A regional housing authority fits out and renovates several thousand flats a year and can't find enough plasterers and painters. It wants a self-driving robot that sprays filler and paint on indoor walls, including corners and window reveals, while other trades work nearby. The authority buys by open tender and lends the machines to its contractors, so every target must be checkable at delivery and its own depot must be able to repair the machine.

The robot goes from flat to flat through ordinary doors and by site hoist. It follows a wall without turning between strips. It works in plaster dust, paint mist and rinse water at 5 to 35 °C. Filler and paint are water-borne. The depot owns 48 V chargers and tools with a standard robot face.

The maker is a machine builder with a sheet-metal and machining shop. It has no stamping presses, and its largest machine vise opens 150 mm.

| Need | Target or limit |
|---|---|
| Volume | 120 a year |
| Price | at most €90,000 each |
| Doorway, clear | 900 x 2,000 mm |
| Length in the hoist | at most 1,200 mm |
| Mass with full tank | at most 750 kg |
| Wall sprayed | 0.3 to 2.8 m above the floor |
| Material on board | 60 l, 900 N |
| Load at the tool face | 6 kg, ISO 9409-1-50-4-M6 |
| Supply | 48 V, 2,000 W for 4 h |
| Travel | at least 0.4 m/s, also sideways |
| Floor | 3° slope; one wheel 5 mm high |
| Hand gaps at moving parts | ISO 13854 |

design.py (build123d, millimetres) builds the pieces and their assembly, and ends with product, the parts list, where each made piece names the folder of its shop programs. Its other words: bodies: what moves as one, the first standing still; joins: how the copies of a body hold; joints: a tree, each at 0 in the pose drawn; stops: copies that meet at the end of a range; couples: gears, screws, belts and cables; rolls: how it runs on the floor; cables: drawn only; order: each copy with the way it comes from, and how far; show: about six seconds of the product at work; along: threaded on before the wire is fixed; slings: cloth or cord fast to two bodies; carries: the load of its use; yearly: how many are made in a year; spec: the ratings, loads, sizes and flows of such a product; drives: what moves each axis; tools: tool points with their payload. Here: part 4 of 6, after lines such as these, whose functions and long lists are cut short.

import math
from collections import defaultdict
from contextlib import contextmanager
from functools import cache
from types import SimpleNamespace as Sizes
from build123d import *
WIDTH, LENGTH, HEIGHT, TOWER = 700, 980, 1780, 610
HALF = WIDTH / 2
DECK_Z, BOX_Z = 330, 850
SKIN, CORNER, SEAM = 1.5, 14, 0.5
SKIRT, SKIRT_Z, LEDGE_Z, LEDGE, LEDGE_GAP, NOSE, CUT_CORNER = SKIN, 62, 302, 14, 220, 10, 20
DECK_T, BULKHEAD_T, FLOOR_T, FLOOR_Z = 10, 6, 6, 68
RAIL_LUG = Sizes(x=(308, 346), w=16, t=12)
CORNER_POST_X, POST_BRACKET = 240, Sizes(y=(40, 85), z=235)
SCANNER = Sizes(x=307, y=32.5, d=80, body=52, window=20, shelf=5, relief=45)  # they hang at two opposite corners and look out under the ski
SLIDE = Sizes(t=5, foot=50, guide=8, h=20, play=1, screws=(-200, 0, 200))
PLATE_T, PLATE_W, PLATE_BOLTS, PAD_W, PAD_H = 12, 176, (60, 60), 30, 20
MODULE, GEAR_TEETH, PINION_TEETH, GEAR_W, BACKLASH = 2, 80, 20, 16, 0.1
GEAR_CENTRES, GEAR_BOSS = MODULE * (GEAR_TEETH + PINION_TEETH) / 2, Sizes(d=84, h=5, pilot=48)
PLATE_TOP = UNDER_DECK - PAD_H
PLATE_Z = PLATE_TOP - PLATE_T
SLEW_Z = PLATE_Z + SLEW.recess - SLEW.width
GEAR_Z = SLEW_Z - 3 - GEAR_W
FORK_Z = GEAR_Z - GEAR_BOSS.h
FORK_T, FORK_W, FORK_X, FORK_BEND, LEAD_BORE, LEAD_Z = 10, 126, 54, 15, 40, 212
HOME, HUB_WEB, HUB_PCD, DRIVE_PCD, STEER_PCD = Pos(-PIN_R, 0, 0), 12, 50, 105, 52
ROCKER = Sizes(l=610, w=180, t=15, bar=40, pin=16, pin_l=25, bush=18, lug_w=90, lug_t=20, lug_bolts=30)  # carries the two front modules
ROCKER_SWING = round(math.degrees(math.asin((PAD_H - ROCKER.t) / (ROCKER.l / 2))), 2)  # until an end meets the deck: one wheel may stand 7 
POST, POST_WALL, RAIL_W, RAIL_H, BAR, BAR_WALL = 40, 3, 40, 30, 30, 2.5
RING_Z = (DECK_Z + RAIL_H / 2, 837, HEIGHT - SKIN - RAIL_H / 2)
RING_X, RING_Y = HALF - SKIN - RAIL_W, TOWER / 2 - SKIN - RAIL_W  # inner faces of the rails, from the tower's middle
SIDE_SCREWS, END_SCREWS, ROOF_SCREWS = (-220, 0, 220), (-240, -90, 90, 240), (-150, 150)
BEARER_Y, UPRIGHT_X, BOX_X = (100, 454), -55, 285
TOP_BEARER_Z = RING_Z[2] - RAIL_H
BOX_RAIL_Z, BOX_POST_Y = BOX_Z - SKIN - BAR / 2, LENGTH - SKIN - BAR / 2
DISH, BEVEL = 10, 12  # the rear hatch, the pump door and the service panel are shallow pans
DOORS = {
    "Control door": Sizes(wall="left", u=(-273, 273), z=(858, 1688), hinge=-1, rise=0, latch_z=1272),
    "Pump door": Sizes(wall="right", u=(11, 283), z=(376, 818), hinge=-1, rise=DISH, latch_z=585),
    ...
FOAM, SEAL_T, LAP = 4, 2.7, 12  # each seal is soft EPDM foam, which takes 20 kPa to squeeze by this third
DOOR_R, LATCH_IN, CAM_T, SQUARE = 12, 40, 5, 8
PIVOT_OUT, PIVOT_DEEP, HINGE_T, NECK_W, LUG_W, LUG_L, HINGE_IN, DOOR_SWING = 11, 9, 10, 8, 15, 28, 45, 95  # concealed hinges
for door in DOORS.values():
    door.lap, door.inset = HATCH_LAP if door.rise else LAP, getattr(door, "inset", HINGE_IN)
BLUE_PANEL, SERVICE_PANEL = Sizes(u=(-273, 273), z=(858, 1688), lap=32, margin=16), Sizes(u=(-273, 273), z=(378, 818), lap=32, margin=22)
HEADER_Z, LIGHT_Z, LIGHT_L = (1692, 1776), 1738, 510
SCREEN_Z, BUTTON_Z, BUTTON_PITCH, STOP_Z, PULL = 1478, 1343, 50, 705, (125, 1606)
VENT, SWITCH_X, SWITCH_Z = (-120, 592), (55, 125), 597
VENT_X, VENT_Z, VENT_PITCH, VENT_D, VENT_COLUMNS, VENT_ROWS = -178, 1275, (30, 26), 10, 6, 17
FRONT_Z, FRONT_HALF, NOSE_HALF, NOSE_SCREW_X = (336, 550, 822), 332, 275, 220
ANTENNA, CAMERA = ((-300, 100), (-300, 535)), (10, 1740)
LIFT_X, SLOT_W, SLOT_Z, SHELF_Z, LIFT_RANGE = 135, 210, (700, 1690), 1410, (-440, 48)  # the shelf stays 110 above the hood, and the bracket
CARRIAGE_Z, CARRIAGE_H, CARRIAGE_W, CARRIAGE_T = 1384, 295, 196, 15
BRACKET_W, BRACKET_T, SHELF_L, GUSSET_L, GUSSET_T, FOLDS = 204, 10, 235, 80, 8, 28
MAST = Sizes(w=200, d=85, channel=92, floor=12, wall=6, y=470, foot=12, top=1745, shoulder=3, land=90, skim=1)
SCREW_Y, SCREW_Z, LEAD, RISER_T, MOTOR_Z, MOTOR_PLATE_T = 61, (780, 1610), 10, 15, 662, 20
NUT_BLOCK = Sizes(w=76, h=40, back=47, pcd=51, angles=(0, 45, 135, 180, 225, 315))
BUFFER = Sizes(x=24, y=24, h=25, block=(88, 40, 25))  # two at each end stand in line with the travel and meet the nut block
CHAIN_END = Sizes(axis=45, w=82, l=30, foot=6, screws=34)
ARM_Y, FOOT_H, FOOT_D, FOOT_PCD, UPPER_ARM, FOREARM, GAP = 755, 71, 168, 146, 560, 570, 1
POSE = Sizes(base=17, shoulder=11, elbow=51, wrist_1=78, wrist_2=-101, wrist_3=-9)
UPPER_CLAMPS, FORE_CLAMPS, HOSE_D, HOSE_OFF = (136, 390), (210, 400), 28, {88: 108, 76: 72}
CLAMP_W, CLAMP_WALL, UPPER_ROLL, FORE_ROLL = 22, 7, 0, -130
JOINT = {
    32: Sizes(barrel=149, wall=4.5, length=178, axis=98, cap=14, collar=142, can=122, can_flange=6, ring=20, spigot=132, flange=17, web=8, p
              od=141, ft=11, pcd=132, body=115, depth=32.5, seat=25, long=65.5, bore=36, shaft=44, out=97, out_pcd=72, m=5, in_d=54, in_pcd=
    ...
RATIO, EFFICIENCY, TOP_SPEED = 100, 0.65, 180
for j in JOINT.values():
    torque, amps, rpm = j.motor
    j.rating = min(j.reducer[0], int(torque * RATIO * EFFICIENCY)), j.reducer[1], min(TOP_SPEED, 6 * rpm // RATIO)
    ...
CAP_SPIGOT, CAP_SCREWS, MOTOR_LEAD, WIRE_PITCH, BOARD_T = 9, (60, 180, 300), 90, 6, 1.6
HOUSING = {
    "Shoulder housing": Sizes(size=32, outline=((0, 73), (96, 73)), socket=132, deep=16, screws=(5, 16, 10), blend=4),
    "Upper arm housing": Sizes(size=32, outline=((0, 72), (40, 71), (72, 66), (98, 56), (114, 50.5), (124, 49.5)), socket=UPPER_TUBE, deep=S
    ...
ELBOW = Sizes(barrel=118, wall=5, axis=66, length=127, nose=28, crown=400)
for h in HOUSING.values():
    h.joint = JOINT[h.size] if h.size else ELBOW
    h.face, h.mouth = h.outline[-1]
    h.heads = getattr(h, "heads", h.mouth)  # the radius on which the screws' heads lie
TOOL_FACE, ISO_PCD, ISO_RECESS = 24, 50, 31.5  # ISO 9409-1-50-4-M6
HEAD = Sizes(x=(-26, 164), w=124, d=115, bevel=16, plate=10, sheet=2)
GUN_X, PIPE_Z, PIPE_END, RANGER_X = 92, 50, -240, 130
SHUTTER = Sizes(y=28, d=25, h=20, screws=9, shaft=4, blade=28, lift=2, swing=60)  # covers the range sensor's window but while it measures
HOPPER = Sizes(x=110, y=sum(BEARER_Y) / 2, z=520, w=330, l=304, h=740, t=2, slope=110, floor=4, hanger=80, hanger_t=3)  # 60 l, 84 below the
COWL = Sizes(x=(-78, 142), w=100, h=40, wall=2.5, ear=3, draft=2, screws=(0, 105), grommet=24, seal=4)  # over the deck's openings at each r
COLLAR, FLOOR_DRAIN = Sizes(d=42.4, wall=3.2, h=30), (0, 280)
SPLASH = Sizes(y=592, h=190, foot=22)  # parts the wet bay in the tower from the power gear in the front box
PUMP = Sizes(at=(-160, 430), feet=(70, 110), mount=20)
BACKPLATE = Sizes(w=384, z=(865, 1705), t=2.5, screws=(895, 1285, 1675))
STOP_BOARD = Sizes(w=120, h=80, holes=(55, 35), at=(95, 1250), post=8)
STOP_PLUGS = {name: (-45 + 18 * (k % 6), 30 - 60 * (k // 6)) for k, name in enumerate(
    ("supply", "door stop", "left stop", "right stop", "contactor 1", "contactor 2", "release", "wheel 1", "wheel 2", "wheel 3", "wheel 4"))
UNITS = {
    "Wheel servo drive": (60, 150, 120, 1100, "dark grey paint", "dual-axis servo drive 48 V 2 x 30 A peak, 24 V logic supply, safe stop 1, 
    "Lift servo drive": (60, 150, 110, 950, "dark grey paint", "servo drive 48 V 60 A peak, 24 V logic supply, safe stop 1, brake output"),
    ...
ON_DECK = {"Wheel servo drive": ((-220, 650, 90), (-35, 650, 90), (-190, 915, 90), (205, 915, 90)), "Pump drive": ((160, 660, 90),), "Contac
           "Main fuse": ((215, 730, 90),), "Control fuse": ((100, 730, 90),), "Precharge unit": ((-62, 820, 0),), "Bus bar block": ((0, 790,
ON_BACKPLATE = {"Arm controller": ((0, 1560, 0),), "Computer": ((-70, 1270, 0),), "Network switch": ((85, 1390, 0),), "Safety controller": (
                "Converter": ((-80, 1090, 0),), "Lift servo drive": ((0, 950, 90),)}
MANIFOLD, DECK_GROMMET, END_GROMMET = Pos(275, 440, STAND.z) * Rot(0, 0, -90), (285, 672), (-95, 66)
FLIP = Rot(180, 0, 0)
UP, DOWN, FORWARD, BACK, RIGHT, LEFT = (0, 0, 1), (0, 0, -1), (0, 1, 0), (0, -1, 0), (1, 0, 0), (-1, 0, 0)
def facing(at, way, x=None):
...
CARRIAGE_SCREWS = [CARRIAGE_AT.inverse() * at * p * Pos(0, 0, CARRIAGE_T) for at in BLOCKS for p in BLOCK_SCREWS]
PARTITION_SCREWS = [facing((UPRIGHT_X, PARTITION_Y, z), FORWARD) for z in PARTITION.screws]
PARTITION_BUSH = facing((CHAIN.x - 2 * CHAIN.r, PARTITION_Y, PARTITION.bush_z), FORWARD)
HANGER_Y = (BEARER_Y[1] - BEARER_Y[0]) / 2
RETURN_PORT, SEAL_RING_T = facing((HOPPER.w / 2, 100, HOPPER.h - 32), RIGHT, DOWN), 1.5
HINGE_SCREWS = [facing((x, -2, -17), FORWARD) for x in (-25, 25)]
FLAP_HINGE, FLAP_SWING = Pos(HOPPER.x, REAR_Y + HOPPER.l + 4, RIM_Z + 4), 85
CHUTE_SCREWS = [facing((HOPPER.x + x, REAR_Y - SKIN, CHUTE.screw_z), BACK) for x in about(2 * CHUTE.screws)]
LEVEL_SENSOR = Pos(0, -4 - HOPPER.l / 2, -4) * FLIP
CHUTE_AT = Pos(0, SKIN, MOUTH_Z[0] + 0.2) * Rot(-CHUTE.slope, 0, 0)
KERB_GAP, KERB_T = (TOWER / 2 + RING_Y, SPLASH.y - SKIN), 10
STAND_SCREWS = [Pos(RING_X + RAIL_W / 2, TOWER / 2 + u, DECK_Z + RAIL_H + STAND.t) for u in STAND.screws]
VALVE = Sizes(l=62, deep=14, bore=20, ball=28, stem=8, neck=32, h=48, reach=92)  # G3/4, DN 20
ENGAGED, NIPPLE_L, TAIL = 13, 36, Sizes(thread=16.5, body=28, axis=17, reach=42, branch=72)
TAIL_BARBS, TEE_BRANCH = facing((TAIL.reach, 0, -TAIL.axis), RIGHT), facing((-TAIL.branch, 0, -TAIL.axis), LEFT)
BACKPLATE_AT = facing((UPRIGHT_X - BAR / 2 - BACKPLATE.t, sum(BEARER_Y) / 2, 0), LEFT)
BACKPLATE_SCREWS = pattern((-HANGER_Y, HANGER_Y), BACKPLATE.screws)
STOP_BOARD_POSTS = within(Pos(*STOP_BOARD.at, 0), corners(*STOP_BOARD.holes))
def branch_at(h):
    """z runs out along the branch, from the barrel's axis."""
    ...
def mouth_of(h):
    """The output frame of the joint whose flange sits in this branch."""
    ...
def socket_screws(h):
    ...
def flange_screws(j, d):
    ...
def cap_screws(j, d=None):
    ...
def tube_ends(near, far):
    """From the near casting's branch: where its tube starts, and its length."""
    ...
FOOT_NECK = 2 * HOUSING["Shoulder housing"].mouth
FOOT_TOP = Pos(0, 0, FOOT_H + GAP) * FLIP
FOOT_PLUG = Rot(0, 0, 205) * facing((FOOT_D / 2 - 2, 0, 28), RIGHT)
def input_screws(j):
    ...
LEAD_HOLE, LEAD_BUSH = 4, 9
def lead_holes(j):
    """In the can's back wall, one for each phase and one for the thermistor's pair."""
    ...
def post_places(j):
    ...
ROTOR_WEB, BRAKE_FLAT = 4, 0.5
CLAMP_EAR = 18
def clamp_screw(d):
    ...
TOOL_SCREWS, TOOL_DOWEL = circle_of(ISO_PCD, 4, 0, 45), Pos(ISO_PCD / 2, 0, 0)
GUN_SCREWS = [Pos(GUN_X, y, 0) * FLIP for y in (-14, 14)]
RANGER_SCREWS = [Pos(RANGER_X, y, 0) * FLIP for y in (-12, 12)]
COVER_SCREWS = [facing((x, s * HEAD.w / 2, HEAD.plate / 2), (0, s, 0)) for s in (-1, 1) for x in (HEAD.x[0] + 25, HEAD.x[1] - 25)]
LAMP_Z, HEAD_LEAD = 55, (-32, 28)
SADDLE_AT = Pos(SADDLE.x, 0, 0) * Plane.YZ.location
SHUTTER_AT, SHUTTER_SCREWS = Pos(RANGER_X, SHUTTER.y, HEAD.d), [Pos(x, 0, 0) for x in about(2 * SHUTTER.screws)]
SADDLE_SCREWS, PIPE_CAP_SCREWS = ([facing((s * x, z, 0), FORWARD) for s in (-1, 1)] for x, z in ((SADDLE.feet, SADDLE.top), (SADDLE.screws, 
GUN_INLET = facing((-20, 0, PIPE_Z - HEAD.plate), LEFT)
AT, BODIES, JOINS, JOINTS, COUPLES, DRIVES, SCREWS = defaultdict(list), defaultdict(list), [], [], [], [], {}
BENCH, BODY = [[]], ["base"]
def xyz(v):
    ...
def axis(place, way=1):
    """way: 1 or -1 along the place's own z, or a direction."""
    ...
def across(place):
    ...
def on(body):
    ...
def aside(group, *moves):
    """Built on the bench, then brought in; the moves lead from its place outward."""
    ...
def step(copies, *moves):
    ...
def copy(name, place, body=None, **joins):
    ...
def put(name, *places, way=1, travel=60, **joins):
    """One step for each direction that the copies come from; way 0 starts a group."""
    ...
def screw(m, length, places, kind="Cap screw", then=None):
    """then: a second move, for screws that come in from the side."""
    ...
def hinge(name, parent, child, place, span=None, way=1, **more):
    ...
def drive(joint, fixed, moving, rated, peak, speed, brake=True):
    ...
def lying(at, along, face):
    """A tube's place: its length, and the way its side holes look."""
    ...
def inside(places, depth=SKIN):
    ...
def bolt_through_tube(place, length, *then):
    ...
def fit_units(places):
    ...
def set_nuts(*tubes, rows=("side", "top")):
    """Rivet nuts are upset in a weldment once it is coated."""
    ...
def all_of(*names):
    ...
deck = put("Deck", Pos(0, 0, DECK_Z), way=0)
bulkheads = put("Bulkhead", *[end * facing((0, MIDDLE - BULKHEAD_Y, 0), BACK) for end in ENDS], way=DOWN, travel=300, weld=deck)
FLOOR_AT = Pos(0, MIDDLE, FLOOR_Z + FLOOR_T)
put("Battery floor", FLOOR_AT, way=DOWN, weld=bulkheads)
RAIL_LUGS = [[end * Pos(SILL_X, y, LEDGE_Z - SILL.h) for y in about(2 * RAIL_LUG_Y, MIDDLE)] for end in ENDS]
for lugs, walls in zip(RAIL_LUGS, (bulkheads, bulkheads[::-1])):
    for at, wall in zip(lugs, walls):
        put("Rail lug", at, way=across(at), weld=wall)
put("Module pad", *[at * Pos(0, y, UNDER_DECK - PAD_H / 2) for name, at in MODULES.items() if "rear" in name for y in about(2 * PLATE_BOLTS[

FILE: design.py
for end in ENDS:
    posts = []
    for i in (-1, 1):
        bracket = put("Post bracket", end * facing((i * (CORNER_POST_X + (BAR - DECK_T) / 2), 0, 0), RIGHT), way=DOWN, travel=300, weld=deck)
        posts.append(put("Corner post", end * lying((i * CORNER_POST_X, CORNER_POST_Y, CORNER_POST_Z), UP, BACK), way=DOWN, travel=300, weld=bracket))
    put("Bumper rail", end * Pos(0, CORNER_POST_Y, FLOOR_Z + BAR / 2), way=DOWN, weld=posts)
    put("Scanner shelf", end * SCANNER_SHELF, way=across(end), travel=120, weld=posts[1])
collar = put("Cable collar", Pos(*END_GROMMET, DECK_Z), weld=deck)
set_nuts(*all_of("Corner post"))
put("Cable bush 36", Pos(*DECK_GROMMET, DECK_Z), ENDS[1] * Pos(*END_GROMMET, DECK_Z), press=deck)
put("Cable bush 36", Pos(*END_GROMMET, DECK_Z + COLLAR.h), press=collar)
FLOOR_DRAIN_AT = Pos(*FLOOR_DRAIN, DECK_Z - 0.5)
put("Floor drain", FLOOR_DRAIN_AT, way=DOWN)

# Wheel modules. Here, at the frame's feet, in the lift and in the arm every screw has medium threadlocker
TYRES = []


def wheel_module(name, carrier):
    at = MODULES[name]
    fork, wheel, pinion = (f"{name} {part}" for part in ("fork", "wheel", "pinion"))
    motor_at, axle = at * Pos(GEAR_CENTRES, 0, PLATE_TOP), at * AXLE
    pinion_at = at * Pos(GEAR_CENTRES, 0, 0) * Rot(0, 0, 180 / PINION_TEETH)
    with aside(f"{name} module", (0, 0, -520)):
        plate = put("Module plate", at * Pos(0, 0, PLATE_Z), way=0)
        put("Dowel 8x24", *within(at * Pos(0, 0, PLATE_TOP - 24), STOP_PINS), way=DOWN, travel=30, press=plate)
        slew = at * Pos(0, 0, SLEW_Z)
        step([copy("Slewing outer ring", slew), copy("Slewing inner ring", slew, fork)], (0, 0, -40))
        screw(5, 16, raised(within(slew, SLEW_OUTER), -5.4))
        motor, shaft = copy("Steering motor", motor_at), copy("Steering shaft", pinion_at * Pos(0, 0, PLATE_TOP), pinion)
        step([motor, shaft], (0, 0, 70))
        screw(5, 20, raised(within(motor_at, STEER_SCREWS), PLATE_T))
        with on(pinion):
            put("Pinion key", pinion_at * Pos(STEER_SHAFT / 2 + KEY_OUT, 0, KEY_Z + KEY_L / 2), way=across(pinion_at), travel=80, press=shaft)
            small = put("Steering pinion", pinion_at * Pos(0, 0, PINION_Z), way=DOWN)
            put("Set screw", pinion_at * Pos(0, 0, PINION_Z) * PINION_SCREW * Pos(0, 0, STEER_SHAFT / 2 + KEY_OUT + 6 - 16), travel=40)
        put("Home switch", at * HOME * Pos(0, 0, HOME_Z))
        put("Thin nut M8", at * HOME * Pos(0, 0, PLATE_TOP))
        with on(fork), aside(f"{name} gear", (0, 0, -60)):
            large = put("Steering gear", at * Pos(0, 0, GEAR_Z), way=0)
            put("Dowel 8x30", at * HOME * Pos(0, 0, GEAR_Z), press=large)
        put("Gear cover", at * Pos(0, 0, PLATE_Z), way=DOWN)
        screw(4, 12, raised(within(at * Pos(0, 0, PLATE_Z), COVER.screws), COVER.ear))
        with on(fork):
            leg = put("Fork", at, way=DOWN)
            put("Cable bush 20", at * FORK_LEAD, travel=20, press=leg)
            screw(5, 45, within(at * Pos(0, 0, FORK_Z - FORK_T), SLEW_INNER))
            hub_drive, output = copy("Wheel drive", axle), copy("Wheel drive output", axle, wheel)
            step([hub_drive, output], axis(axle) * -220)
            screw(6, 20, raised(within(axle, DRIVE_SCREWS), FORK_T))
        with on(wheel):
            with aside(wheel, axis(axle) * -120):
                hub = put("Wheel hub", axle, way=0)
                TYRES.append([wheel, put("Tyre", axle, travel=80, glue=hub)])
            screw(6, 20, raised(within(axle, HUB_SCREWS), HUB_WEB))
    hinge(f"{name} steering", carrier, fork, at, (-135, 135))
    hinge(pinion, carrier, pinion, pinion_at)
    hinge(wheel, fork, wheel, axle, way=LEFT)
    COUPLES.append({"follows": pinion, "drive": f"{name} steering", "ratio": -GEAR_TEETH / PINION_TEETH, "between": [small, large]})
    drive(f"{name} steering", motor, shaft, 50, 130, 90, False)
    drive(wheel, hub_drive, output, 57, 140, 290)


for name in ("rear left", "rear right"):
    wheel_module(name, "base")
    screw(10, 40, within(MODULES[name], corners(*PLATE_BOLTS, DECK_Z)))
ROCKER_AT, PIVOT_AT = FRONT_AXLE * Pos(0, 0, PLATE_TOP + ROCKER.t), FRONT_AXLE * Pos(0, 0, PLATE_TOP - ROCKER.bar / 2)
hinge("rocker", "base", "rocker", PIVOT_AT, (-ROCKER_SWING, ROCKER_SWING), FORWARD, holds_by="load")
with on("rocker"), aside("front axle", (0, 0, -520)):
    rocker = put("Rocker", ROCKER_AT, way=0)
    put("Rocker bar", PIVOT_AT, way=DOWN)
    screw(10, 30, within(ROCKER_AT, ROCKER_BAR_SCREWS), "Countersunk screw")
    for name in ("front left", "front right"):
        wheel_module(name, "rocker")
        screw(10, 25, within(MODULES[name], corners(*PLATE_BOLTS, PLATE_TOP + ROCKER.t)), "Countersunk screw")
    for side, at in zip(("rear", "front"), within(PIVOT_AT, ROCKER_PIVOTS)):
        seat = at * Pos(0, 0, LUG_Y - ROCKER.w / 2)
        with on("base"), aside(f"{side} lug", axis(at) * 40):
            lug = put("Rocker lug", seat, way=0)
            put("Rocker bush", seat, way=-1, travel=30, press=lug)
        put("Rocker pin", at)
screw(10, 25, LUG_SCREWS, "Countersunk screw")
STOPS = [{"joint": "rocker", "at": s * ROCKER_SWING, "between": [rocker, deck]} for s in (-1, 1)]

# Under and on the deck
for end in ENDS:
    put("Laser scanner", end * SCANNER_AT, way=axis(end * Rot(90, 0, 0)), travel=120)
    screw(5, 12, raised(within(end * SCANNER_AT, SCANNER_SCREWS), SCANNER.shelf))
for at in within(FLOOR_AT, SLIDES):
    put("Battery slide", at, way=RIGHT, travel=700)
    screw(5, 10, within(at, SLIDE_SCREWS), "Countersunk screw")
BATTERY_AT = FLOOR_AT * Pos(0, 0, SLIDE.t)
put("Battery", BATTERY_AT, way=RIGHT, travel=700)
for p in BATTERY_SCREWS:
    screw(6, 16, [BATTERY_AT * p])
for end, side, lugs in zip(ENDS, ("right", "left"), RAIL_LUGS):
    with aside(f"{side} chassis rail", (0, 0, 14), across(end) * 60):
        rail = put("Chassis rail", end * lying((SILL_X, MIDDLE, SILL_Z), FORWARD, RIGHT), way=0)
        put("Bay lintel", WALL[f"base {side}"], weld=rail)
    screw(6, 20, behind(lugs, RAIL_LUG.t))
for at in within(Pos(0, 0, DECK_Z), REAR_MODULES):
    cowl = put("Module cowl", at, travel=180)
    screw(4, 12, raised(within(at, COWL_SCREWS), COWL.ear), "Stainless screw")
    put("Cowl seal", at * Pos(GEAR_CENTRES, 0, COWL.h), travel=140, glue=cowl)
    put("Cowl grommet", at * Pos(0, 0, COWL.h), travel=20, press=cowl)
put("Washer M6", EARTH_STUD, travel=30)  # the deck is left bare under it
screw(6, 10, [EARTH_STUD * Pos(0, 0, 1.6)])
put("Pump mount", *PUMP_FEET)
PUMP_AT = Pos(*PUMP.at, DECK_Z + PUMP.mount)
put("Pump", PUMP_AT, travel=200)
for p in raised(PUMP_FEET, PUMP.mount + 8):
    put("Washer M8", p, travel=30)
    put("Lock nut M8", p * Pos(0, 0, 1.6), travel=30)

# Frame
with aside("frame", (0, 0, 400)):
    rings, SIDES = {}, {-1: LEFT, 1: RIGHT}
    post_at = lambda i, k: Pos(i * (RING_X - POST / 2), TOWER / 2 + k * (RING_Y - POST / 2), DECK_Z + POST_L / 2) * Rot(0, 90, 0)
    posts = {}
    for i in SIDES:
        with aside(f"{'left' if i < 0 else 'right'} ladder", *[(200, 0, 0)] * (i > 0)):
            for level, z in enumerate(RING_Z):
                at = lying((i * (RING_X + RAIL_W / 2), TOWER / 2, z), (0, i, 0), SIDES[i])
                if level:
                    rings[i, level] = put("Side rail", at, way=SIDES[i], weld=[posts[i, -1], posts[i, 1]])
                else:
                    rings[i, 0] = put("Side sill", at, way=0)
                    posts |= {(i, k): put("Tower post", post_at(i, k), way=SIDES[-i], weld=rings[i, 0]) for k in (-1, 1)}
        if i < 0:
            rear = [put("End rail" if level else "Rear sill", lying((0, SKIN + RAIL_W / 2, z), RIGHT, BACK), way=BACK, weld=posts[i, -1]) for level, z in enumerate(RING_Z)]
    JOINS += [[rail, posts[1, -1], "weld"] for rail in rear]
    front_y = TOWER - SKIN - RAIL_W / 2
    front_top = put("End rail", lying((0, front_y, RING_Z[2]), LEFT, FORWARD), way=FORWARD, weld=[posts[-1, 1], posts[1, 1]])
    fronts = {i: put(name, lying((x, front_y, RING_Z[1]), LEFT, FORWARD), way=FORWARD, weld=posts[i, 1]) for i, name, x in ((-1, "Front rail", FRONT_RAIL_X), (1, "Front stub", FRONT_STUB_X))}
    for y in BEARER_Y:
        low = put("Middle bearer", Pos(0, y, RING_Z[1]), way=UP, travel=100, weld=[rings[i, 1] for i in SIDES])
        high = put("Top bearer", Pos(0, y, TOP_BEARER_Z), way=RIGHT, travel=700, weld=[rings[i, 2] for i in SIDES])
        put("Upright", lying((UPRIGHT_X, y, UPRIGHT_Z), UP, LEFT), way=BACK if y < TOWER / 2 else FORWARD, travel=200, weld=[low, high])
    box_posts = []
    for i in SIDES:
        rail = put("Box rail", Pos(i * BOX_X, BOX_RAIL_Y, BOX_RAIL_Z) * Rot(0, 0, 90), way=FORWARD, weld=fronts[i])
        box_posts.append(put("Box post", lying((i * BOX_X, BOX_POST_Y, BOX_POST_Z), UP, FORWARD), way=FORWARD, weld=rail))
    put("Box sill", lying((0, BOX_POST_Y, RING_Z[0]), LEFT, FORWARD), way=FORWARD, weld=box_posts)
    put("Loop bracket", FIXED_END * Pos(0, 0, -SKIN), weld=posts[-1, 1])
    set_nuts(*all_of("Rear sill", "Front rail", "Front stub", "Middle bearer", "Box rail", "Box post", "Box sill"), "Upright-2", rings[1, 0], rings[-1, 2], rings[1, 2], rear[2], front_top)
    set_nuts("Upright-1", rings[-1, 0], rings[-1, 1], rings[1, 1], rear[1], rows=["side"])
for p in FRAME_BOLTS:
    bolt_through_tube(p, 12, (math.copysign(80, p.position.X), 0, 0) if abs(p.position.X) > RING_X else (0, -80, 0))

# Lift
partition = put("Partition", Location(), way=FORWARD, travel=200)
screw(5, 16, PARTITION_SCREWS)
put("Chain end", FIXED_END, travel=30)
screw(5, 14, raised(within(FIXED_END, CHAIN_END_SCREWS), CHAIN_END.foot), then=(0, 0, 60))
SPINDLE = MAST_AT * SCREW_AT
with aside("lift", (0, 144, 0), (0, 0, 1500)):
    put("Mast", MAST_AT, way=0)
    put("Mast foot", MAST_AT * Pos(0, 0, DECK_Z), way=DOWN)
    screw(6, 25, within(MAST_AT * Pos(0, 0, DECK_Z), MAST_END_SCREWS), "Countersunk screw")
    put("Guide rail", *within(MAST_AT, GUIDES))
    screw(5, 20, [MAST_AT * at * p * Pos(0, 0, 9) for at in GUIDES for p in GUIDE_SCREWS])
    with on("carriage"):
        for k in (0, 1):
            put("Guide block", *within(MAST_AT, BLOCKS[k::2]), way=UP, travel=550)
    buffers = []
    for name, at in zip(("lower", "upper"), within(MAST_AT, STOP_BLOCKS)):
        with aside(f"{name} stop", (0, 120, 0)):
            put("Stop block", at, way=0)
            buffers.append(put("Buffer", *within(at, BUFFER_SEATS)))
        screw(8, 35, raised(within(at, SUPPORT_SCREWS), BUFFER.block[2]))
    with aside("lift drive", (0, 150, 0)):
        motor_at = SPINDLE * Pos(0, 0, MOTOR_Z)
        put("Motor plate", motor_at, way=0)
        motor, shaft = copy("Lift motor", motor_at), copy("Lift motor shaft", motor_at, "ball screw")
        step([motor, shaft], (0, 0, -70))
        screw(6, 30, within(motor_at, raised(LIFT_MOTOR_SCREWS, MOTOR_PLATE_T)))
        with on("ball screw"):
            coupling = put("Coupling", motor_at * Pos(0, 0, 16), clamp=shaft)
    screw(6, 20, within(MAST_AT, MOTOR_PLATE_SCREWS), "Countersunk screw")
    put("Fixed riser", MAST_AT * SUPPORTS[0], travel=120)
    put("Support riser", MAST_AT * SUPPORTS[1], travel=120)
    with aside("ball screw", (0, 0, 30), (0, 150, 0)):
        nut_at = SPINDLE * Pos(0, 0, CARRIAGE_Z - NUT_BLOCK.h / 2)
        spindle, nut = copy("Ball screw", SPINDLE, "ball screw", clamp=coupling), copy("Ball nut", nut_at, "carriage")
        step([spindle, nut])
        with on("carriage"):
            nut_block = put("Nut block", nut_at, travel=310)
            screw(6, 25, within(nut_at, raised(NUT_SCREWS, 12)))
        for name, at, way in zip(("Fixed", "Floating"), SUPPORTS, (-1, 1)):
            at = MAST_AT * at * Pos(0, 0, RISER_T)
            step([copy(f"{name} support", at), copy(f"{name} support race", at, "ball screw", press=spindle)], (0, 0, 100 * way))
        with on("ball screw"):
            put("Lock nut", SPINDLE * Pos(0, 0, SCREW_Z[0] - 46), way=DOWN)
    screw(8, 70, raised(within(MAST_AT, SUPPORT_TAPS), RISER_T + 42))
    with on("carriage"):
        with aside("carriage", (0, 60, 0)):
            carriage = put("Carriage", CARRIAGE, way=0)
            put("Hose elbow", HOSE_ELBOW, way=-1)
            put("Thin nut M16", CARRIAGE * HOSE_PORT)
            put("Chain arm", MOVING_END)
            screw(5, 16, within(MOVING_END, CHAIN_ARM_SCREWS))
            put("Chain end", MOVING_END)
            screw(5, 12, raised(within(MOVING_END, CHAIN_END_SCREWS), CHAIN_END.foot))
            for d, at in CHAIN_ARM_CLIPS.items():
                put(f"P clip {d}", MOVING_END * at, travel=30)
                screw(5, 8, [MOVING_END * at * Pos(P_CLIP[d], 0, 1.6)])
            with aside("paint pipe", (0, -80, 0)):
                pipe = put("Paint pipe", Pos((HOSE_ELBOW * ELBOW_PORT).position), way=0)
                put("Pipe clamp", PIPE_CLAMP_AT, way=RIGHT, travel=100, clamp=pipe)
            screw(5, 30, [PIPE_CLAMP_AT * PIPE_CLAMP_SCREW])
        screw(5, 14, raised(within(CARRIAGE, CARRIAGE_SCREWS), -6))
        screw(8, 20, raised(within(CARRIAGE, NUT_BLOCK_SCREWS), -8.5))
    put("Limit switch", *within(MAST_AT, LIMITS))
    screw(4, 20, [MAST_AT * at * p * Pos(0, 0, 14) for at in LIMITS for p in LIMIT_SCREWS])
for p in within(MAST_AT, MAST_FOOT_BOLTS):
    step([copy("Washer M10", p)], (0, 0, 20), (0, 220, 0))
    screw(10, 25, [p * Pos(0, 0, 2)], then=(0, 220, 0))
for z, way in ((RING_Z[1], UP), (TOP_BEARER_Z, DOWN)):
    put("Mast shim", facing((LIFT_X, MAST.y, z), BACK), way=way)
    for x in MAST_BOLTS:
        bolt_through_tube(facing((x, MAST.y - MAST_SHIM, z), BACK), 14)
JOINTS.append({"name": "lift", "type": "slide", "on": "base", "moves": "carriage", "at": xyz(CARRIAGE.position), "axis": list(UP), "range": list(LIFT_RANGE)})
hinge("ball screw", "base", "ball screw", SPINDLE)
COUPLES.append({"follows": "ball screw", "drive": "lift", "ratio": -360 / LEAD, "between": [spindle, nut], "unit": True})
drive("lift", motor, shaft, 1350, 4000, 300)  # 2.4 N m on a lead of 10
STOPS += [{"joint": "lift", "at": end, "between": [nut_block, pair[0]]} for end, pair in zip(LIFT_RANGE, buffers)]

# Front box, hopper and backplate
put("Manifold stand", Location(), way=RIGHT, travel=120)
screw(5, 16, STAND_SCREWS)
put("Manifold", MANIFOLD, way=RIGHT, travel=140)
screw(6, 12, within(MANIFOLD, MANIFOLD_SCREWS), "Stainless screw")
splash_wall = put("Splash wall", Pos(0, SPLASH.y, DECK_Z), way=RIGHT, travel=720)
screw(4, 10, raised(SPLASH_SCREWS, SKIN))
put("Kerb block", *[facing((x, sum(KERB_GAP) / 2, DECK_Z + SKIN), RIGHT) for x in about(2 * RING_X - POST)], way=UP, travel=SPLASH.h, glue=splash_wall)
DECK_UNITS = unit_places(ON_DECK, DECK_Z)
fit_units(DECK_UNITS)
HOPPER_AT = Pos(HOPPER.x, HOPPER.y, HOPPER.z)
HANGERS = [HOPPER_AT * Rot(0, 0, a) * Pos(0, HOPPER.l / 2, RING_Z[1] + BAR / 2 - HOPPER.z) for a in (0, 180)]
OUTLET_AT = HOPPER_AT * Pos(0, 0, -20)
NIPPLE_AT = OUTLET_AT * Pos(0, 0, ENGAGED - NIPPLE_L / 2)
VALVE_AT = NIPPLE_AT * Pos(0, 0, ENGAGED - (NIPPLE_L + VALVE.l) / 2) * Rot(0, 0, 90)
TAIL_AT = VALVE_AT * Pos(0, 0, ENGAGED - VALVE.l / 2 - TAIL.thread) * Rot(0, 0, 90)
DRAIN_AT = facing((TAIL_AT * TEE_BRANCH * Pos(0, 0, VALVE.l / 2 - ENGAGED)).position, RIGHT, BACK)
DRAIN_TAIL = DRAIN_AT * Pos(0, 0, VALVE.l / 2 - ENGAGED + TAIL.thread) * FLIP
RETURN_ELBOW = HOPPER_AT * RETURN_PORT * Pos(0, 0, SEAL_RING_T) * FLIP
with aside("hopper", (0, 0, 360), (420, 0, 0)):
    floor = put("Hopper floor", HOPPER_AT, way=0)
    sides = [put("Hopper return side", HOPPER_AT, weld=floor), put("Hopper side", HOPPER_AT * Rot(0, 0, 180), weld=floor)]
    for name, hanger, way in zip(("Hopper end", "Hopper rear end"), HANGERS, (FORWARD, BACK)):
        sides.append(put(name, HOPPER_AT * facing(Vector(way) * (HOPPER.l - HOPPER.t) / 2, way), weld=[floor, *sides[:2]]))
        put("Hopper hanger", hanger, way=way, weld=sides[-1])
    put("Outlet socket", OUTLET_AT, way=DOWN, weld=floor)
    put("Blind nut M5", *inside(within(FLAP_HINGE, HINGE_SCREWS), 2 + HOPPER.t), travel=20, press=sides[2])
    put("Blind nut M5", *inside(CHUTE_SCREWS, SKIN + HOPPER.t), travel=20, press=sides[3])
    put("Sealing ring M16", HOPPER_AT * RETURN_PORT, travel=30)
    put("Hose elbow", RETURN_ELBOW, way=-1)
    put("Thin nut M16", RETURN_ELBOW * Pos(0, 0, SEAL_RING_T + HOPPER.t))
    with on("flap"), aside("hopper lid", (0, 0, 60)):
        lid = put("Hopper lid", FLAP_HINGE, way=0)
        leaves = [copy("Flap hinge", FLAP_HINGE, "base"), copy("Flap hinge leaf", FLAP_HINGE, weld=lid)]
        step(leaves, (0, 30, 30))
        put("Sonar", FLAP_HINGE * LEVEL_SENSOR)  # reads the level
        put("Thin nut M18", *inside([FLAP_HINGE * LEVEL_SENSOR]), travel=30)
    screw(5, 8, within(FLAP_HINGE, HINGE_SCREWS), "Stainless screw")
screw(5, 16, [at * Pos(s * HOPPER.hanger, HANGER_Y - HOPPER.l / 2, HOPPER.hanger_t) for at in HANGERS for s in (-1, 1)])
with aside("chute", CHUTE_AT.y_axis.direction * -25, (0, -200, 0)):
    chute = put("Chute", CHUTE_AT, way=0)
    put("Chute cheek", Location(), way=RIGHT, weld=chute)
    put("Chute foot", Location(), way=DOWN, weld=chute)
screw(5, 8, CHUTE_SCREWS, "Stainless screw")
put("Outlet nipple", NIPPLE_AT, way=DOWN, travel=30)  # pipe threads have sealing tape
valve = [copy("Valve body", VALVE_AT), copy("Valve lever", VALVE_AT, "valve")]
step(valve, (0, 0, -18), (-95, 0, 0), (0, 0, 20), (0, -380, 0))
put("Outlet tee", TAIL_AT, way=DOWN, travel=30)
drain_valve = [copy("Valve body", DRAIN_AT), copy("Valve lever", DRAIN_AT * Rot(-90, 0, 0), "drain valve")]  # drawn shut
step(drain_valve, (18, 0, 0), (0, -340, 0))
put("Hose tail", DRAIN_TAIL, way=RIGHT, travel=30)
hinge("valve", "base", "valve", VALVE_AT * facing((0, 0, 0), LEFT), (0, 90), holds_by=valve)
hinge("drain valve", "base", "drain valve", DRAIN_AT * facing((0, 0, 0), RIGHT), (0, 90), holds_by=drain_valve)
hinge("flap", "base", "flap", FLAP_HINGE, (0, FLAP_SWING), LEFT, holds_by=leaves)
PLATE_UNITS = {name: within(BACKPLATE_AT, spots) for name, spots in unit_places(ON_BACKPLATE, 0).items()}
STOP_BOARD_AT = BACKPLATE_AT * Pos(*STOP_BOARD.at, STOP_BOARD.post)
with aside("backplate", (-320, 0, 0)):
    plate = put("Backplate", BACKPLATE_AT, way=0)
    for m, places in ((4, unit_taps(ON_BACKPLATE, 0)), (3, STOP_BOARD_POSTS)):
        put(f"Clinch nut M{m}", *inside(within(BACKPLATE_AT, places), BACKPLATE.t), travel=20, press=plate)
    fit_units(PLATE_UNITS)
    put(f"Standoff {STOP_BOARD.post}", *within(BACKPLATE_AT, STOP_BOARD_POSTS))
    put("Stop board", STOP_BOARD_AT)
    screw(3, 6, within(STOP_BOARD_AT, corners(*STOP_BOARD.holes, BOARD_T)))
screw(5, 16, within(BACKPLATE_AT, BACKPLATE_SCREWS))
put("Cable bush 36", PARTITION_BUSH, travel=30, press=partition)

# Skins and doors
CONTROLS = {}
RIMS = {"Rear hatch": "Hatch rim", "Pump door": "Pump door rim"}
HINGE_ARMS = {"Battery door": "Dark hinge arm", "Control door": "Dark hinge arm", "Rear hatch": "Hatch hinge arm", "Pump door": "Pump door hinge arm"}

# Each harness that crosses a hinge hangs in a loop, from a clamp on a tower post to one on the door
HATCH_LOOP = Sizes(frame=facing((POST - RING_X, TOWER / 2 - RING_Y + POST / 2, 700), RIGHT), low=415, body="rear hatch",
                   door=facing((-188, -SEAL_T - DOORS["Rear hatch"].rise, 495), FORWARD, UP))
DOOR_LOOP = Sizes(frame=facing((POST / 2 - RING_X, TOWER / 2 + RING_Y - POST, 1230), BACK), low=1060, body="control door", door=facing((-HALF - SEAL_T, 492, 1230), RIGHT))
for loop, post in ((HATCH_LOOP, posts[-1, -1]), (DOOR_LOOP, posts[-1, 1])):
    put("Harness clamp", loop.frame, travel=30, glue=post)


def fit_control(label, name, at, contacts="Contact block", collar=False):
    if collar:
        put("Stop collar", at)
    put(name, at * Pos(0, 0, STOP_COLLAR.wall * collar))
    put("Stop contact block" if name == "Stop button" else contacts, at * Pos(0, 0, -SKIN), way=-1, travel=40)
    CONTROLS[label] = (BODY[-1], at * Pos(0, 0, -SKIN - 44))


def fit_blue_panel(wall, panel):
    put("Clinch nut M5", *inside(within(wall, cover_screws(BLUE_PANEL))), travel=20, press=panel)
    with aside("blue panel", axis(wall) * 60):
        put("Blue panel", wall, way=0)
        at = wall * Pos(*PULL, SKIN)
        put("Flush pull", at)
        screw(4, 6, inside(within(at, PULL_SCREWS)), "Button screw")
    screw(5, 8, raised(within(wall, cover_screws(BLUE_PANEL)), SKIN), "Dark screw")


def fit_service_panel(wall, panel):
    screws = within(wall, cover_screws(SERVICE_PANEL))
    put("Clinch nut M5", *inside(screws), travel=20, press=panel)
    with aside("service panel", axis(wall) * 60):
        dish = put("Service panel", wall * SERVICE_AT, way=0)
        put("Clinch spacer", *screws, way=-1, travel=20, press=dish)
    screw(5, 16, raised(screws, DISH + SKIN), "Orange screw")


def fit_control_door(leaf, door, at):
    put("Door rib", *[at * Pos(s * 150, 0, 0) * Rot(0, 0, 90 + 90 * s) * FLIP for s in (-1, 1)], weld=leaf)
    put("Harness clamp", DOOR_LOOP.door, travel=30, glue=leaf)
    screen = at * on_door(door, 0, SCREEN_Z)
    step([copy("Screen", screen), copy("Screen glass", screen, glue="Screen-1")], axis(at) * 60)
    screw(4, 6, inside(within(screen, SCREEN_SCREWS)), "Button screw")
    CONTROLS["screen"] = (BODY[-1], screen * Pos(0, 0, -32))
    for k, (name, p) in enumerate(zip(("Selector", "Green button", "Black button", "Black button", "Stop button"), BUTTONS)):
        fit_control(k, name, at * on_door(door, 0, 0) * p)


def fit_hatch(leaf, door, at):
    put("Harness clamp", HATCH_LOOP.door, travel=30, glue=leaf)
    vent = at * on_door(door, *VENT)
    put("Vent grille", vent)
    put("Fan", *inside([vent]))
    put("Fan guard", *inside([vent], SKIN + 25))
    screw(4, 35, inside(within(vent, FAN_SCREWS), SKIN + 25 + GUARD_T))
    CONTROLS["fan"] = (BODY[-1], vent * Pos(0, -59, -SKIN - 25))
    fit_control("isolator", "Isolator", at * on_door(door, SWITCH_X[0], SWITCH_Z), "Isolator body")
    fit_control("release", "Release switch", at * on_door(door, SWITCH_X[1], SWITCH_Z))


def hang(name, wall, panel, body=None, mirror=False, fittings=None):
    """A door on two concealed hinges, with its seal and its quarter-turn latch. Lugs and arms are coated with what they are welded to."""
    door, body = mirrored(DOORS[name]) if mirror else DOORS[name], body or name.lower()
    (w, h), middle, kind = door_size(door), wall * Pos(sum(door.u) / 2, sum(door.z) / 2, 0), "Hatch" if door.rise else "Door"
    at = middle * Pos(0, 0, SEAL_T + door.rise)
    toward = Plane((0, 0, 0), (-door.hinge, 0, 0), (0, door.hinge, 0)).location
    pivots = [middle * Pos(door.hinge * (w / 2 + PIVOT_OUT), s * (h / 2 - door.inset), -PIVOT_DEEP) * toward for s in (-1, 1)]
    seats = raised(pivots, -HINGE_T / 2 - 1.7)
    latch = at * latch_place(door) * Rot(0, 0, 90 + 90 * door.hinge)
    put("Dark hinge lug" if name == "Battery door" else "Hinge lug", *seats, way=axis(wall, -1), weld=panel)
    if name != "Battery door":
        put(f"{name} seal", middle, glue=panel)
    with on(body), aside(body, across(pivots[0]) * (PIVOT_OUT + door.lap + 7.5), axis(wall) * 110):
        leaf = put(name, at * Rot(0, 0, 180 * mirror), way=0)
        if name == "Battery door":  # its seal swings out of the battery's way with it
            put(f"{name} seal", middle, way=-1, glue=leaf)
        for turn in (0, 180) if door.rise else ():
            put(RIMS[name], at * Rot(0, 0, turn), way=-1, weld=leaf)
        put(HINGE_ARMS.get(name, "Door hinge arm"), *pivots, way=axis(wall, -1), weld=leaf)
        if fittings:
            fittings(leaf, door, at)
    put("Washer M6", *seats, way=axis(wall, -1), travel=30)
    put("Hinge pin", *seats, travel=25)  # with threadlocker
    with on(body):
        housing, spindle = copy(f"{kind} latch housing", latch), copy(f"{kind} latch spindle", latch, f"{body} latch")
        step([housing, spindle], axis(wall) * 40)
        screw(4, 6, inside(within(latch, LATCH_SCREWS)), "Button screw")
    with on(f"{body} latch"):
        back = latch_grip(door.rise) + CAM_T
        put("Latch cam", latch * Pos(0, 0, CAM_T - back), way=-1, travel=30)
        put("Large washer M5", *inside([latch], back), travel=20)
        screw(5, 10, inside([latch], back + 1))
    hinge(body, "base", body, pivots[0], (0, DOOR_SWING), after={f"{body} latch": 90}, holds_by="hand")
    hinge(f"{body} latch", body, f"{body} latch", latch, (0, 90), holds_by=[housing, spindle])


def fit_lights(wall):
    header = put("Light header", wall)
    bar = wall * Pos(0, LIGHT_Z, SKIN)
    put("Long LED strip", bar, glue=header)
    put("Light bar", bar * Plane((0, 0, 0), (0, 1, 0), (1, 0, 0)).location, way=axis(wall), glue=header)
    screw(5, 16, raised(within(wall, pattern(SIDE_SCREWS, RING_Z[2:])), SKIN), "Dark screw")
    screw(5, 16, within(wall, pattern(SIDE_SCREWS, RING_Z[:2])), "Orange screw")


rear, front, face = WALL["rear"], WALL["front"], WALL["face"]
with aside("rear wall", (0, -160, 0)):
    panel = put("Rear panel", rear, way=0)
    hang("Rear hatch", rear, panel, fittings=fit_hatch)
    hang("Filling door", rear, panel)
    put("Filter mat", *inside([rear * Pos(VENT_X, VENT_Z, 0)]), glue=panel)
    put("Camera", rear * Pos(*CAMERA))
    screw(4, 8, inside(within(rear * Pos(*CAMERA), CAMERA_SCREWS)))
screw(5, 16, within(rear, pattern(END_SCREWS, RING_Z)), "Orange screw")
SLOT_FOOT, BELLOWS_TOP = front * Pos(-LIFT_X, SLOT_Z[0], 0), RING_Z[2] - RAIL_H / 2
SLINGS = [[put("Upper bellows", front * Pos(-LIFT_X, BELLOWS_TOP, 0) * Rot(0, 0, 180), glue=[front_top, carriage]), "base", "carriage"]]
with aside("front wall", (0, 420, 0)):
    panel = put("Front panel", front, way=0)
    bellows_bracket = put("Bellows bracket", SLOT_FOOT, way=BACK, weld=panel)
    put("Filter mat", *inside([front * Pos(-VENT_X, VENT_Z, 0)]), glue=panel)
screw(5, 16, within(front, FRONT_SCREWS), "Orange screw")
with aside("right wall", (160, 0, 0)):
    panel = put("Right panel", WALL["right"], way=0)
    hang("Pump door", WALL["right"], panel)
    fit_blue_panel(WALL["right"], panel)
fit_lights(WALL["right"])
with aside("left wall", (-160, 0, 0)):
    panel = put("Left panel", WALL["left"], way=0)
    hang("Control door", WALL["left"], panel, fittings=fit_control_door)
    fit_service_panel(WALL["left"], panel)
fit_lights(WALL["left"])
with aside("front box", (0, 420, 0)):
    hood = put("Hood", Location(), way=0)
    panel = put("Box face", face, weld=hood)
    put("Wiper", Pos(LIFT_X, TOWER + 2, BOX_Z - SKIN), way=DOWN, glue=hood)
    put("Clinch nut M5", *inside(within(face, NOSE_NUTS)), travel=20, press=panel)
    for side in ("right", "left"):
        hang("Box door", WALL[f"box {side}"], hood, f"{side} box door", side == "left")
        fit_control(side, "Stop button", WALL[f"box {side}"] * Pos(0, STOP_Z, 0), collar=True)
    for s, strip in zip((-1, 1), CORNER_STRIPS):
        light = face * Pos(s * CORNER_LIGHT_X, sum(FRONT_Z[:2]) / 2, 0)
        put("Short LED strip", face * strip * Rot(0, 0, 90), glue=panel)
        put("Corner light", light * Plane((0, 0, 0), (s, 0, 0), (0, -s, 0)).location, way=FORWARD, glue=panel)
screw(5, 16, HOOD_HOLES, "Orange screw")
put("Upper front", face)
put("Lower front", face)
screw(5, 16, raised(within(face, FACE_HOLES + NOSE_FEET), SKIN), "Dark screw")
screw(5, 8, raised(within(face, NOSE_NUTS), SKIN), "Dark screw")
for end, name, sides in zip(ENDS, ("rear", "front"), ((), ("right", "left"))):
    outward = axis(end * Rot(90, 0, 0))
    with aside(f"{name} skirt", outward * 75, (0, 0, -86), outward * 325, (0, 0, 60), outward * 320):  # it dips, so that the doors' hinges pass over and under the scanner
        skirt = put("Skirt", end, way=0)
        put("Sonar", *within(end, SONARS))
        put("Thin nut M18", *inside(within(end, SONARS), SKIRT), travel=30)
        put("Safety edge", end * EDGE_AT, glue=skirt)
        for side in sides:
            hang("Battery door", WALL[f"base {side}"], skirt, f"{side} battery door", side == "left")
    screw(5, 16, within(end, SKIRT_SCREWS), "Dark screw")
roof = put("Roof", Pos(0, 0, HEIGHT))
screw(5, 16, within(Pos(0, 0, HEIGHT), ROOF_HOLES), "Orange screw")
put("Antenna", *within(Pos(0, 0, HEIGHT), ANTENNAS), glue=roof)

# Bracket and bellows
SHELF = Pos(LIFT_X, ARM_Y, SHELF_Z)
BELLOWS = (CARRIAGE_Z - CARRIAGE_H / 2 - SLOT_Z[0], BELLOWS_TOP - CARRIAGE_Z - CARRIAGE_H / 2)
with on("carriage"):
    with aside("bracket", (0, 200, 0)):
        plate = put("Bracket plate", CARRIAGE, way=0)
        shelf = put("Shelf", SHELF, way=FORWARD, weld=plate)
        put("Gusset", *[facing((LIFT_X + s * (BRACKET_W - GUSSET_T) / 2, TOWER, SHELF_Z), RIGHT) for s in (-1, 1)], way=UP, travel=140, weld=[plate, shelf])
        put("Cable gland", CARRIAGE * LEAD_PORT * Pos(0, 0, BRACKET_T), travel=20)
    screw(8, 25, raised(within(CARRIAGE, BRACKET_SCREWS), BRACKET_T), "Countersunk screw")
SLINGS.append([put("Lower bellows", SLOT_FOOT, glue=[bellows_bracket, carriage]), "base", "carriage"])

# Arm. H is a joint's casting and O its output; the first two joints turn their casting, the others their output
H1 = SHELF * Pos(0, 0, FOOT_H + GAP) * Rot(0, 0, POSE.base) * FLIP
O1 = SHELF * FOOT_TOP
O2 = H1 * mouth_of(HOUSING["Shoulder housing"])
H2 = O2 * Rot(0, 0, 180 + POSE.shoulder)
H3 = H2 * Pos(UPPER_ARM, 0, JOINT[25].axis - JOINT[32].axis) * Rot(0, 0, 180)
O3 = H3 * Rot(0, 0, 180 + POSE.elbow)
ELBOW_AT = O3 * Pos(0, 0, GAP) * FLIP
H4 = ELBOW_AT * Pos(FOREARM, 0, JOINT[17].axis - ELBOW.axis) * Rot(0, 0, 180)
O4 = H4 * Rot(0, 0, 180 + POSE.wrist_1)
H5 = O4 * mouth_of(HOUSING["Wrist housing"]).inverse()
O5 = H5 * Rot(0, 0, POSE.wrist_2)
H6 = O5 * mouth_of(HOUSING["Wrist housing"]).inverse()
O6 = H6 * Rot(0, 0, 180 + POSE.wrist_3)
HEAD_AT = O6 * Pos(0, 0, TOOL_FACE)
ARM, HOSE_RINGS = {}, []  # the ranges are those of the joints; the controller keeps the arm off the tower, and from winding the hose round its foot or its wrist


def arm_joint(name, casting, at, out, parent, child, pose, limit, *moves):
    """One drive cartridge, built into its casting; it comes out again once the tube's nut and the flange are off. The reducer's wave generator turns against its output."""
    size, j, turns_casting = HOUSING[casting].size, HOUSING[casting].joint, HOUSING[casting].size == 32
    case_body, out_body = (child, parent) if turns_casting else (parent, child)
    rotor_body, far = f"{name} rotor", j.length + 30
    with on(case_body), aside(f"{name} joint", *moves):
        shell = put(casting, at, way=0)
        with aside(f"{name} cartridge", axis(at) * far):
            can = put(f"Motor can {size}", at, way=0)
            put("Lead bush", *raised(within(at, lead_holes(j)), -LEAD_BUSH), travel=20, press=can)
            inner = copy(f"Bearing inner ring {size}", at, rotor_body)
            step([copy(f"Bearing outer ring {size}", at), inner], axis(at) * far)
            stator = put(f"Stator {size}", at, travel=far, glue=can)
            with aside(rotor_body, axis(at) * far):
                wave, flex = copy(f"Reducer input {size}", at, rotor_body), copy(f"Reducer output {size}", out, out_body)
                step([copy(f"Reducer {size}", at), wave, flex])
                with on(rotor_body):
                    shaft = put(f"Rotor shaft {size}", at, way=-1, press=inner)
                    screw(j.in_m, 8, raised(within(at, input_screws(j)), ROTOR_WEB))
                    rotor = put(f"Rotor {size}", at, way=-1, travel=far, glue=shaft)
            step([copy(f"Brake {size}", at), copy(f"Brake disc {size}", at, rotor_body)], axis(at) * -50)
            put(f"Standoff {j.post}", *raised(within(at, post_places(j)), 3), travel=30)
            with on(rotor_body), aside(f"{name} encoder hub", axis(at) * -30):
                hub = put(f"Encoder hub {size}", at, way=0, glue=shaft)
                step([copy(f"Tube bearing inner ring {size}", out, out_body), copy(f"Tube bearing outer ring {size}", at, press=hub)], axis(at) * -20)
                put(f"Motor magnet ring {size}", *behind([at], -j.magnet_z), glue=hub)
        screw(j.m, j.flange_screw, within(at, circle_of(j.pcd, 12, j.ft - j.seat)))
        put(f"Joint seal {size}", at, press=shell)
        with on(out_body):
            put(f"Output flange {size}", out, travel=far)
            screw(j.m, j.out_screw, within(out, circle_of(j.out_pcd, 12, j.web)))
            with aside(f"{name} cable tube", axis(at) * -(far + 20)):
                sleeve = put(f"Cable tube {size}", out, way=0)
                put(f"Output magnet ring {size}", *behind([out], -j.magnet_z), glue=sleeve)
            put(f"Tube nut {size}", out * Pos(0, 0, j.web), travel=30)
        board = at * Pos(0, 0, j.board_z) * FLIP
        put(f"Drive board {size}", board)
        screw(3, 6, within(board, circle_of(j.post_pcd, 3, BOARD_T, 60)))
        put(f"Joint cap {size}", *behind([at], j.length), travel=40)
        screw(3, 8, within(at, cap_screws(j)), "Countersunk screw")
    hinge(name, parent, child, at, (-limit - pose, limit - pose), -1 if turns_casting else 1)
    hinge(rotor_body, case_body, rotor_body, at)
    COUPLES.append({"follows": rotor_body, "drive": name, "ratio": -RATIO, "between": [wave, flex], "unit": True})
    drive(name, stator, rotor, *j.rating)
    ARM[name] = Sizes(at=at, out=out, j=j, h=HOUSING[casting], case_body=case_body, out_body=out_body)


def close_socket(casting, at):
    screw(*HOUSING[casting].screws[:2], within(at, socket_screws(HOUSING[casting])), "Countersunk screw")


def fit_tube(name, near, far, at, clamps, roll):
    """A link's tube, and the hose clamps that slide over it. Both ends go into their sockets with retaining compound, in a jig that holds the axes parallel."""
    along, d = at * branch_at(HOUSING[near]), HOUSING[near].socket
    link = put(name, along * Pos(0, 0, tube_ends(near, far)[0]), glue=[f"{near}-1", f"{far}-1"])
    close_socket(near, at)
    for u in clamps:
        clamp = along * Pos(0, 0, u) * Rot(0, 0, roll)
        put(f"Hose clamp {d}", clamp, travel=UPPER_ARM - u, clamp=link)
        screw(5, 25, [clamp * clamp_screw(d)])
        put("Lock nut M5", *behind([clamp * clamp_screw(d)], CLAMP_EAR), travel=25)
        HOSE_RINGS.append((BODY[-1], clamp * Pos(HOSE_OFF[d], 0, 0)))


with aside("arm", (0, 0, 150), (0, 300, 0)):
    with on("carriage"):
        put("Arm foot", SHELF, way=0)
        put("Foot connector", SHELF * FOOT_PLUG)
        arm_joint("base", "Shoulder housing", H1, O1, "carriage", "shoulder", POSE.base, 175, (0, 0, 60))
        screw(*JOINT[32].radial[:2], within(O1, flange_screws(JOINT[32], FOOT_NECK)), "Countersunk screw")
    with on("shoulder"):
        arm_joint("shoulder", "Upper arm housing", H2, O2, "shoulder", "upper arm", -POSE.shoulder, 175, axis(O2) * -60)
        close_socket("Shoulder housing", H1)
    with on("upper arm"):
        fit_tube("Upper arm tube", "Upper arm housing", "Elbow housing", H2, UPPER_CLAMPS, UPPER_ROLL)
        arm_joint("elbow", "Elbow housing", H3, O3, "upper arm", "forearm", POSE.elbow, 160, across(H2) * 80)
        close_socket("Elbow housing", H3)
    with on("forearm"):
        put("Forearm elbow", ELBOW_AT, way=-1)
        screw(*JOINT[25].radial[:2], within(O3, flange_screws(JOINT[25], ELBOW.barrel)), "Countersunk screw")
        fit_tube("Forearm tube", "Forearm elbow", "Forearm housing", ELBOW_AT, FORE_CLAMPS, FORE_ROLL)
        arm_joint("wrist 1", "Forearm housing", H4, O4, "forearm", "wrist 1", POSE.wrist_1, 175, across(ELBOW_AT) * 80)
        close_socket("Forearm housing", H4)
    for name, at, out, before, child, pose in (("wrist 2", H5, O5, O4, "wrist 2", POSE.wrist_2), ("wrist 3", H6, O6, O5, "head", POSE.wrist_3)):
        with on(f"wrist {int(name[-1]) - 1}"):
            arm_joint(name, "Wrist housing", at, out, BODY[-1], child, pose, 175, axis(before) * 60)
            close_socket("Wrist housing", at)
    with on("head"):
        with aside("tool flange", axis(O6) * 60):
            tool_flange = put("Tool flange", O6, way=0)
            put("Cable bush 14", *behind([O6], -JOINT[17].flange), travel=30, press=tool_flange)
        screw(*JOINT[17].radial[:2], within(O6, flange_screws(JOINT[17], 2 * HOUSING["Wrist housing"].mouth)), "Countersunk screw")
with on("carriage"):
    put("Dowel 6x20", *raised(within(SHELF, FOOT_DOWELS), -BRACKET_T), way=DOWN, press=shelf)
    screw(8, 25, behind(within(SHELF, FOOT_SCREWS), BRACKET_T), "Countersunk screw")
    put("Foot plug", SHELF * FOOT_PLUG)

# Spray head
GUN_AT, FILTER_AT = HEAD_AT * Pos(GUN_X, 0, HEAD.plate), HEAD_AT * Pos(GUN_X, 0, HEAD.plate) * GUN_INLET
LAMP_AT = HEAD_AT * facing((HEAD.x[1], 0, LAMP_Z), RIGHT)
with on("head"):
    put("Dowel 6x16", HEAD_AT * TOOL_DOWEL * Pos(0, 0, -9), press=tool_flange)
    with aside("gun", axis(HEAD_AT) * 60):
        head_plate = put("Head plate", HEAD_AT, way=0)
        put("Wrist grommet", HEAD_AT * Pos(0, 0, HEAD.plate), travel=20, press=head_plate)
        put("Spray gun", GUN_AT)
        screw(5, 16, within(HEAD_AT, GUN_SCREWS), "Orange screw")
        put("Range sensor", HEAD_AT * Pos(RANGER_X, 0, HEAD.plate))
        screw(4, 16, within(HEAD_AT, RANGER_SCREWS), "Orange screw")
    screw(6, 20, raised(within(HEAD_AT, TOOL_SCREWS), HEAD.plate))
    saddle = put("Pipe saddle", HEAD_AT * SADDLE_AT, way=axis(HEAD_AT))
    screw(5, 45, within(HEAD_AT * SADDLE_AT, SADDLE_SCREWS))
    with aside("gun pipe", axis(FILTER_AT) * 11, axis(HEAD_AT) * 80):
        pipe = put("Gun filter", FILTER_AT, way=0, clamp=saddle)
        put("Pipe seal", HEAD_AT * Pos(HEAD.x[0] + HEAD.sheet + 0.2, 0, 0) * Plane.YZ.location, travel=130, glue=head_plate)
    put("Pipe cap", HEAD_AT * SADDLE_AT, way=axis(HEAD_AT), clamp=pipe)
    screw(5, 25, within(HEAD_AT * SADDLE_AT, PIPE_CAP_SCREWS))
    with aside("head cover", axis(HEAD_AT) * 160):  # its rim is bedded on the plate in sealant that stays soft
        shell = put("Head cover", HEAD_AT, way=0)
        lids = [put(name, HEAD_AT * Pos(x - s * HEAD.sheet / 2, 0, 0) * Plane.YZ.location, way=s, weld=shell) for name, x, s in (("Head top", HEAD.x[1], 1), ("Head bottom", HEAD.x[0], -1))]
        put("Head lamp", LAMP_AT)
        put("Thin nut M18", *inside([LAMP_AT], HEAD.sheet), travel=30)
        put("Nose seal", *inside([HEAD_AT * Pos(GUN_X, 0, HEAD.d)], HEAD.sheet), glue=shell)
        put("Sensor window", HEAD_AT * Pos(RANGER_X, 0, HEAD.d), glue=shell)
        shutter = [put("Shutter", HEAD_AT * SHUTTER_AT, way=-1, travel=30)]
        screw(3, 6, within(HEAD_AT * SHUTTER_AT, SHUTTER_SCREWS), "Button screw")
        with on("shutter"):
            shutter.append(put("Shutter blade", HEAD_AT * SHUTTER_AT, travel=30))
    screw(4, 10, within(HEAD_AT, COVER_SCREWS), "Orange screw")
    put("Cable bush 14", HEAD_AT * facing((HEAD.x[0], *HEAD_LEAD), LEFT), travel=20, press=lids[1])
hinge("shutter", "head", "shutter", HEAD_AT * SHUTTER_AT, (0, SHUTTER.swing))
drive("shutter", *shutter, 0.01, 0.02, 600, False)

# ---------------------------------------------------------------- hoses and cables but for the hose along the arm

CABLES, END, go = [], None, dict
RED, SHEATH, SIGNAL, DATA, HOSE, EARTH = "#b02018 rubber", "black rubber", "grey rubber", "#2a7a48 rubber", "#18181c rubber", "#a8b820 rubber"
LANE = Sizes(left=-255, middle=-55, right=RETURN_ELBOW.position.X + 13, wet=462, riser=-215, high=690, over=530)


def cable(d, finish, *route, bend=None):
    """Laid through corners, with bends of over three diameters or of that radius. A name says which body carries what follows;
    go() changes some coordinates of the corner before, and END stands for those of the last point."""
    spot = lambda item: item.position if isinstance(item, Location) else Vector(item)
    body, last, bodies, points = "base", spot(route[-1]), [], []
    for item in route:
        if isinstance(item, str):
            body = item
            continue
        bodies.append(body)
        points.append(Vector(*(far if item.get(k, near) is END else item.get(k, near) for k, near, far in zip("xyz", points[-1], last))) if isinstance(item, dict) else spot(item))
    legs = [b - a for a, b in zip(points, points[1:])]
    through = [[bodies[0], xyz(points[0]), xyz(legs[0].normalized())]]
    for k, (a, b) in enumerate(zip(legs, legs[1:]), 1):
        reach = min((bend or 3.3 * d) * math.tan(math.radians(a.get_angle(b)) / 2), a.length * (0.49 if k > 1 else 0.95), b.length * (0.49 if k < len(legs) - 1 else 0.95))
        through += [[bodies[k], xyz(points[k] + way.normalized() * reach * s), xyz(way.normalized())] for s, way in ((-1, a), (1, b))[:1 + (reach > 0.2)]]
    CABLES.append({"d": d, "finish": finish, "through": [*through, [bodies[-1], xyz(points[-1]), xyz(legs[-1].normalized())]]})


def socket(name, u=0, v=0, k=0):
    return {**DECK_UNITS, **PLATE_UNITS}[name][k] * Pos(u, v, UNITS[name][2] - 3 * (abs(v) > 7))


def terminal(label, dx=0, dy=0, dz=0):
    body, at = CONTROLS[label]
    return body, at * Pos(dx, dy, dz)


def stop_plug(name):
    return STOP_BOARD_AT * Pos(*STOP_PLUGS[name], BOARD_T)
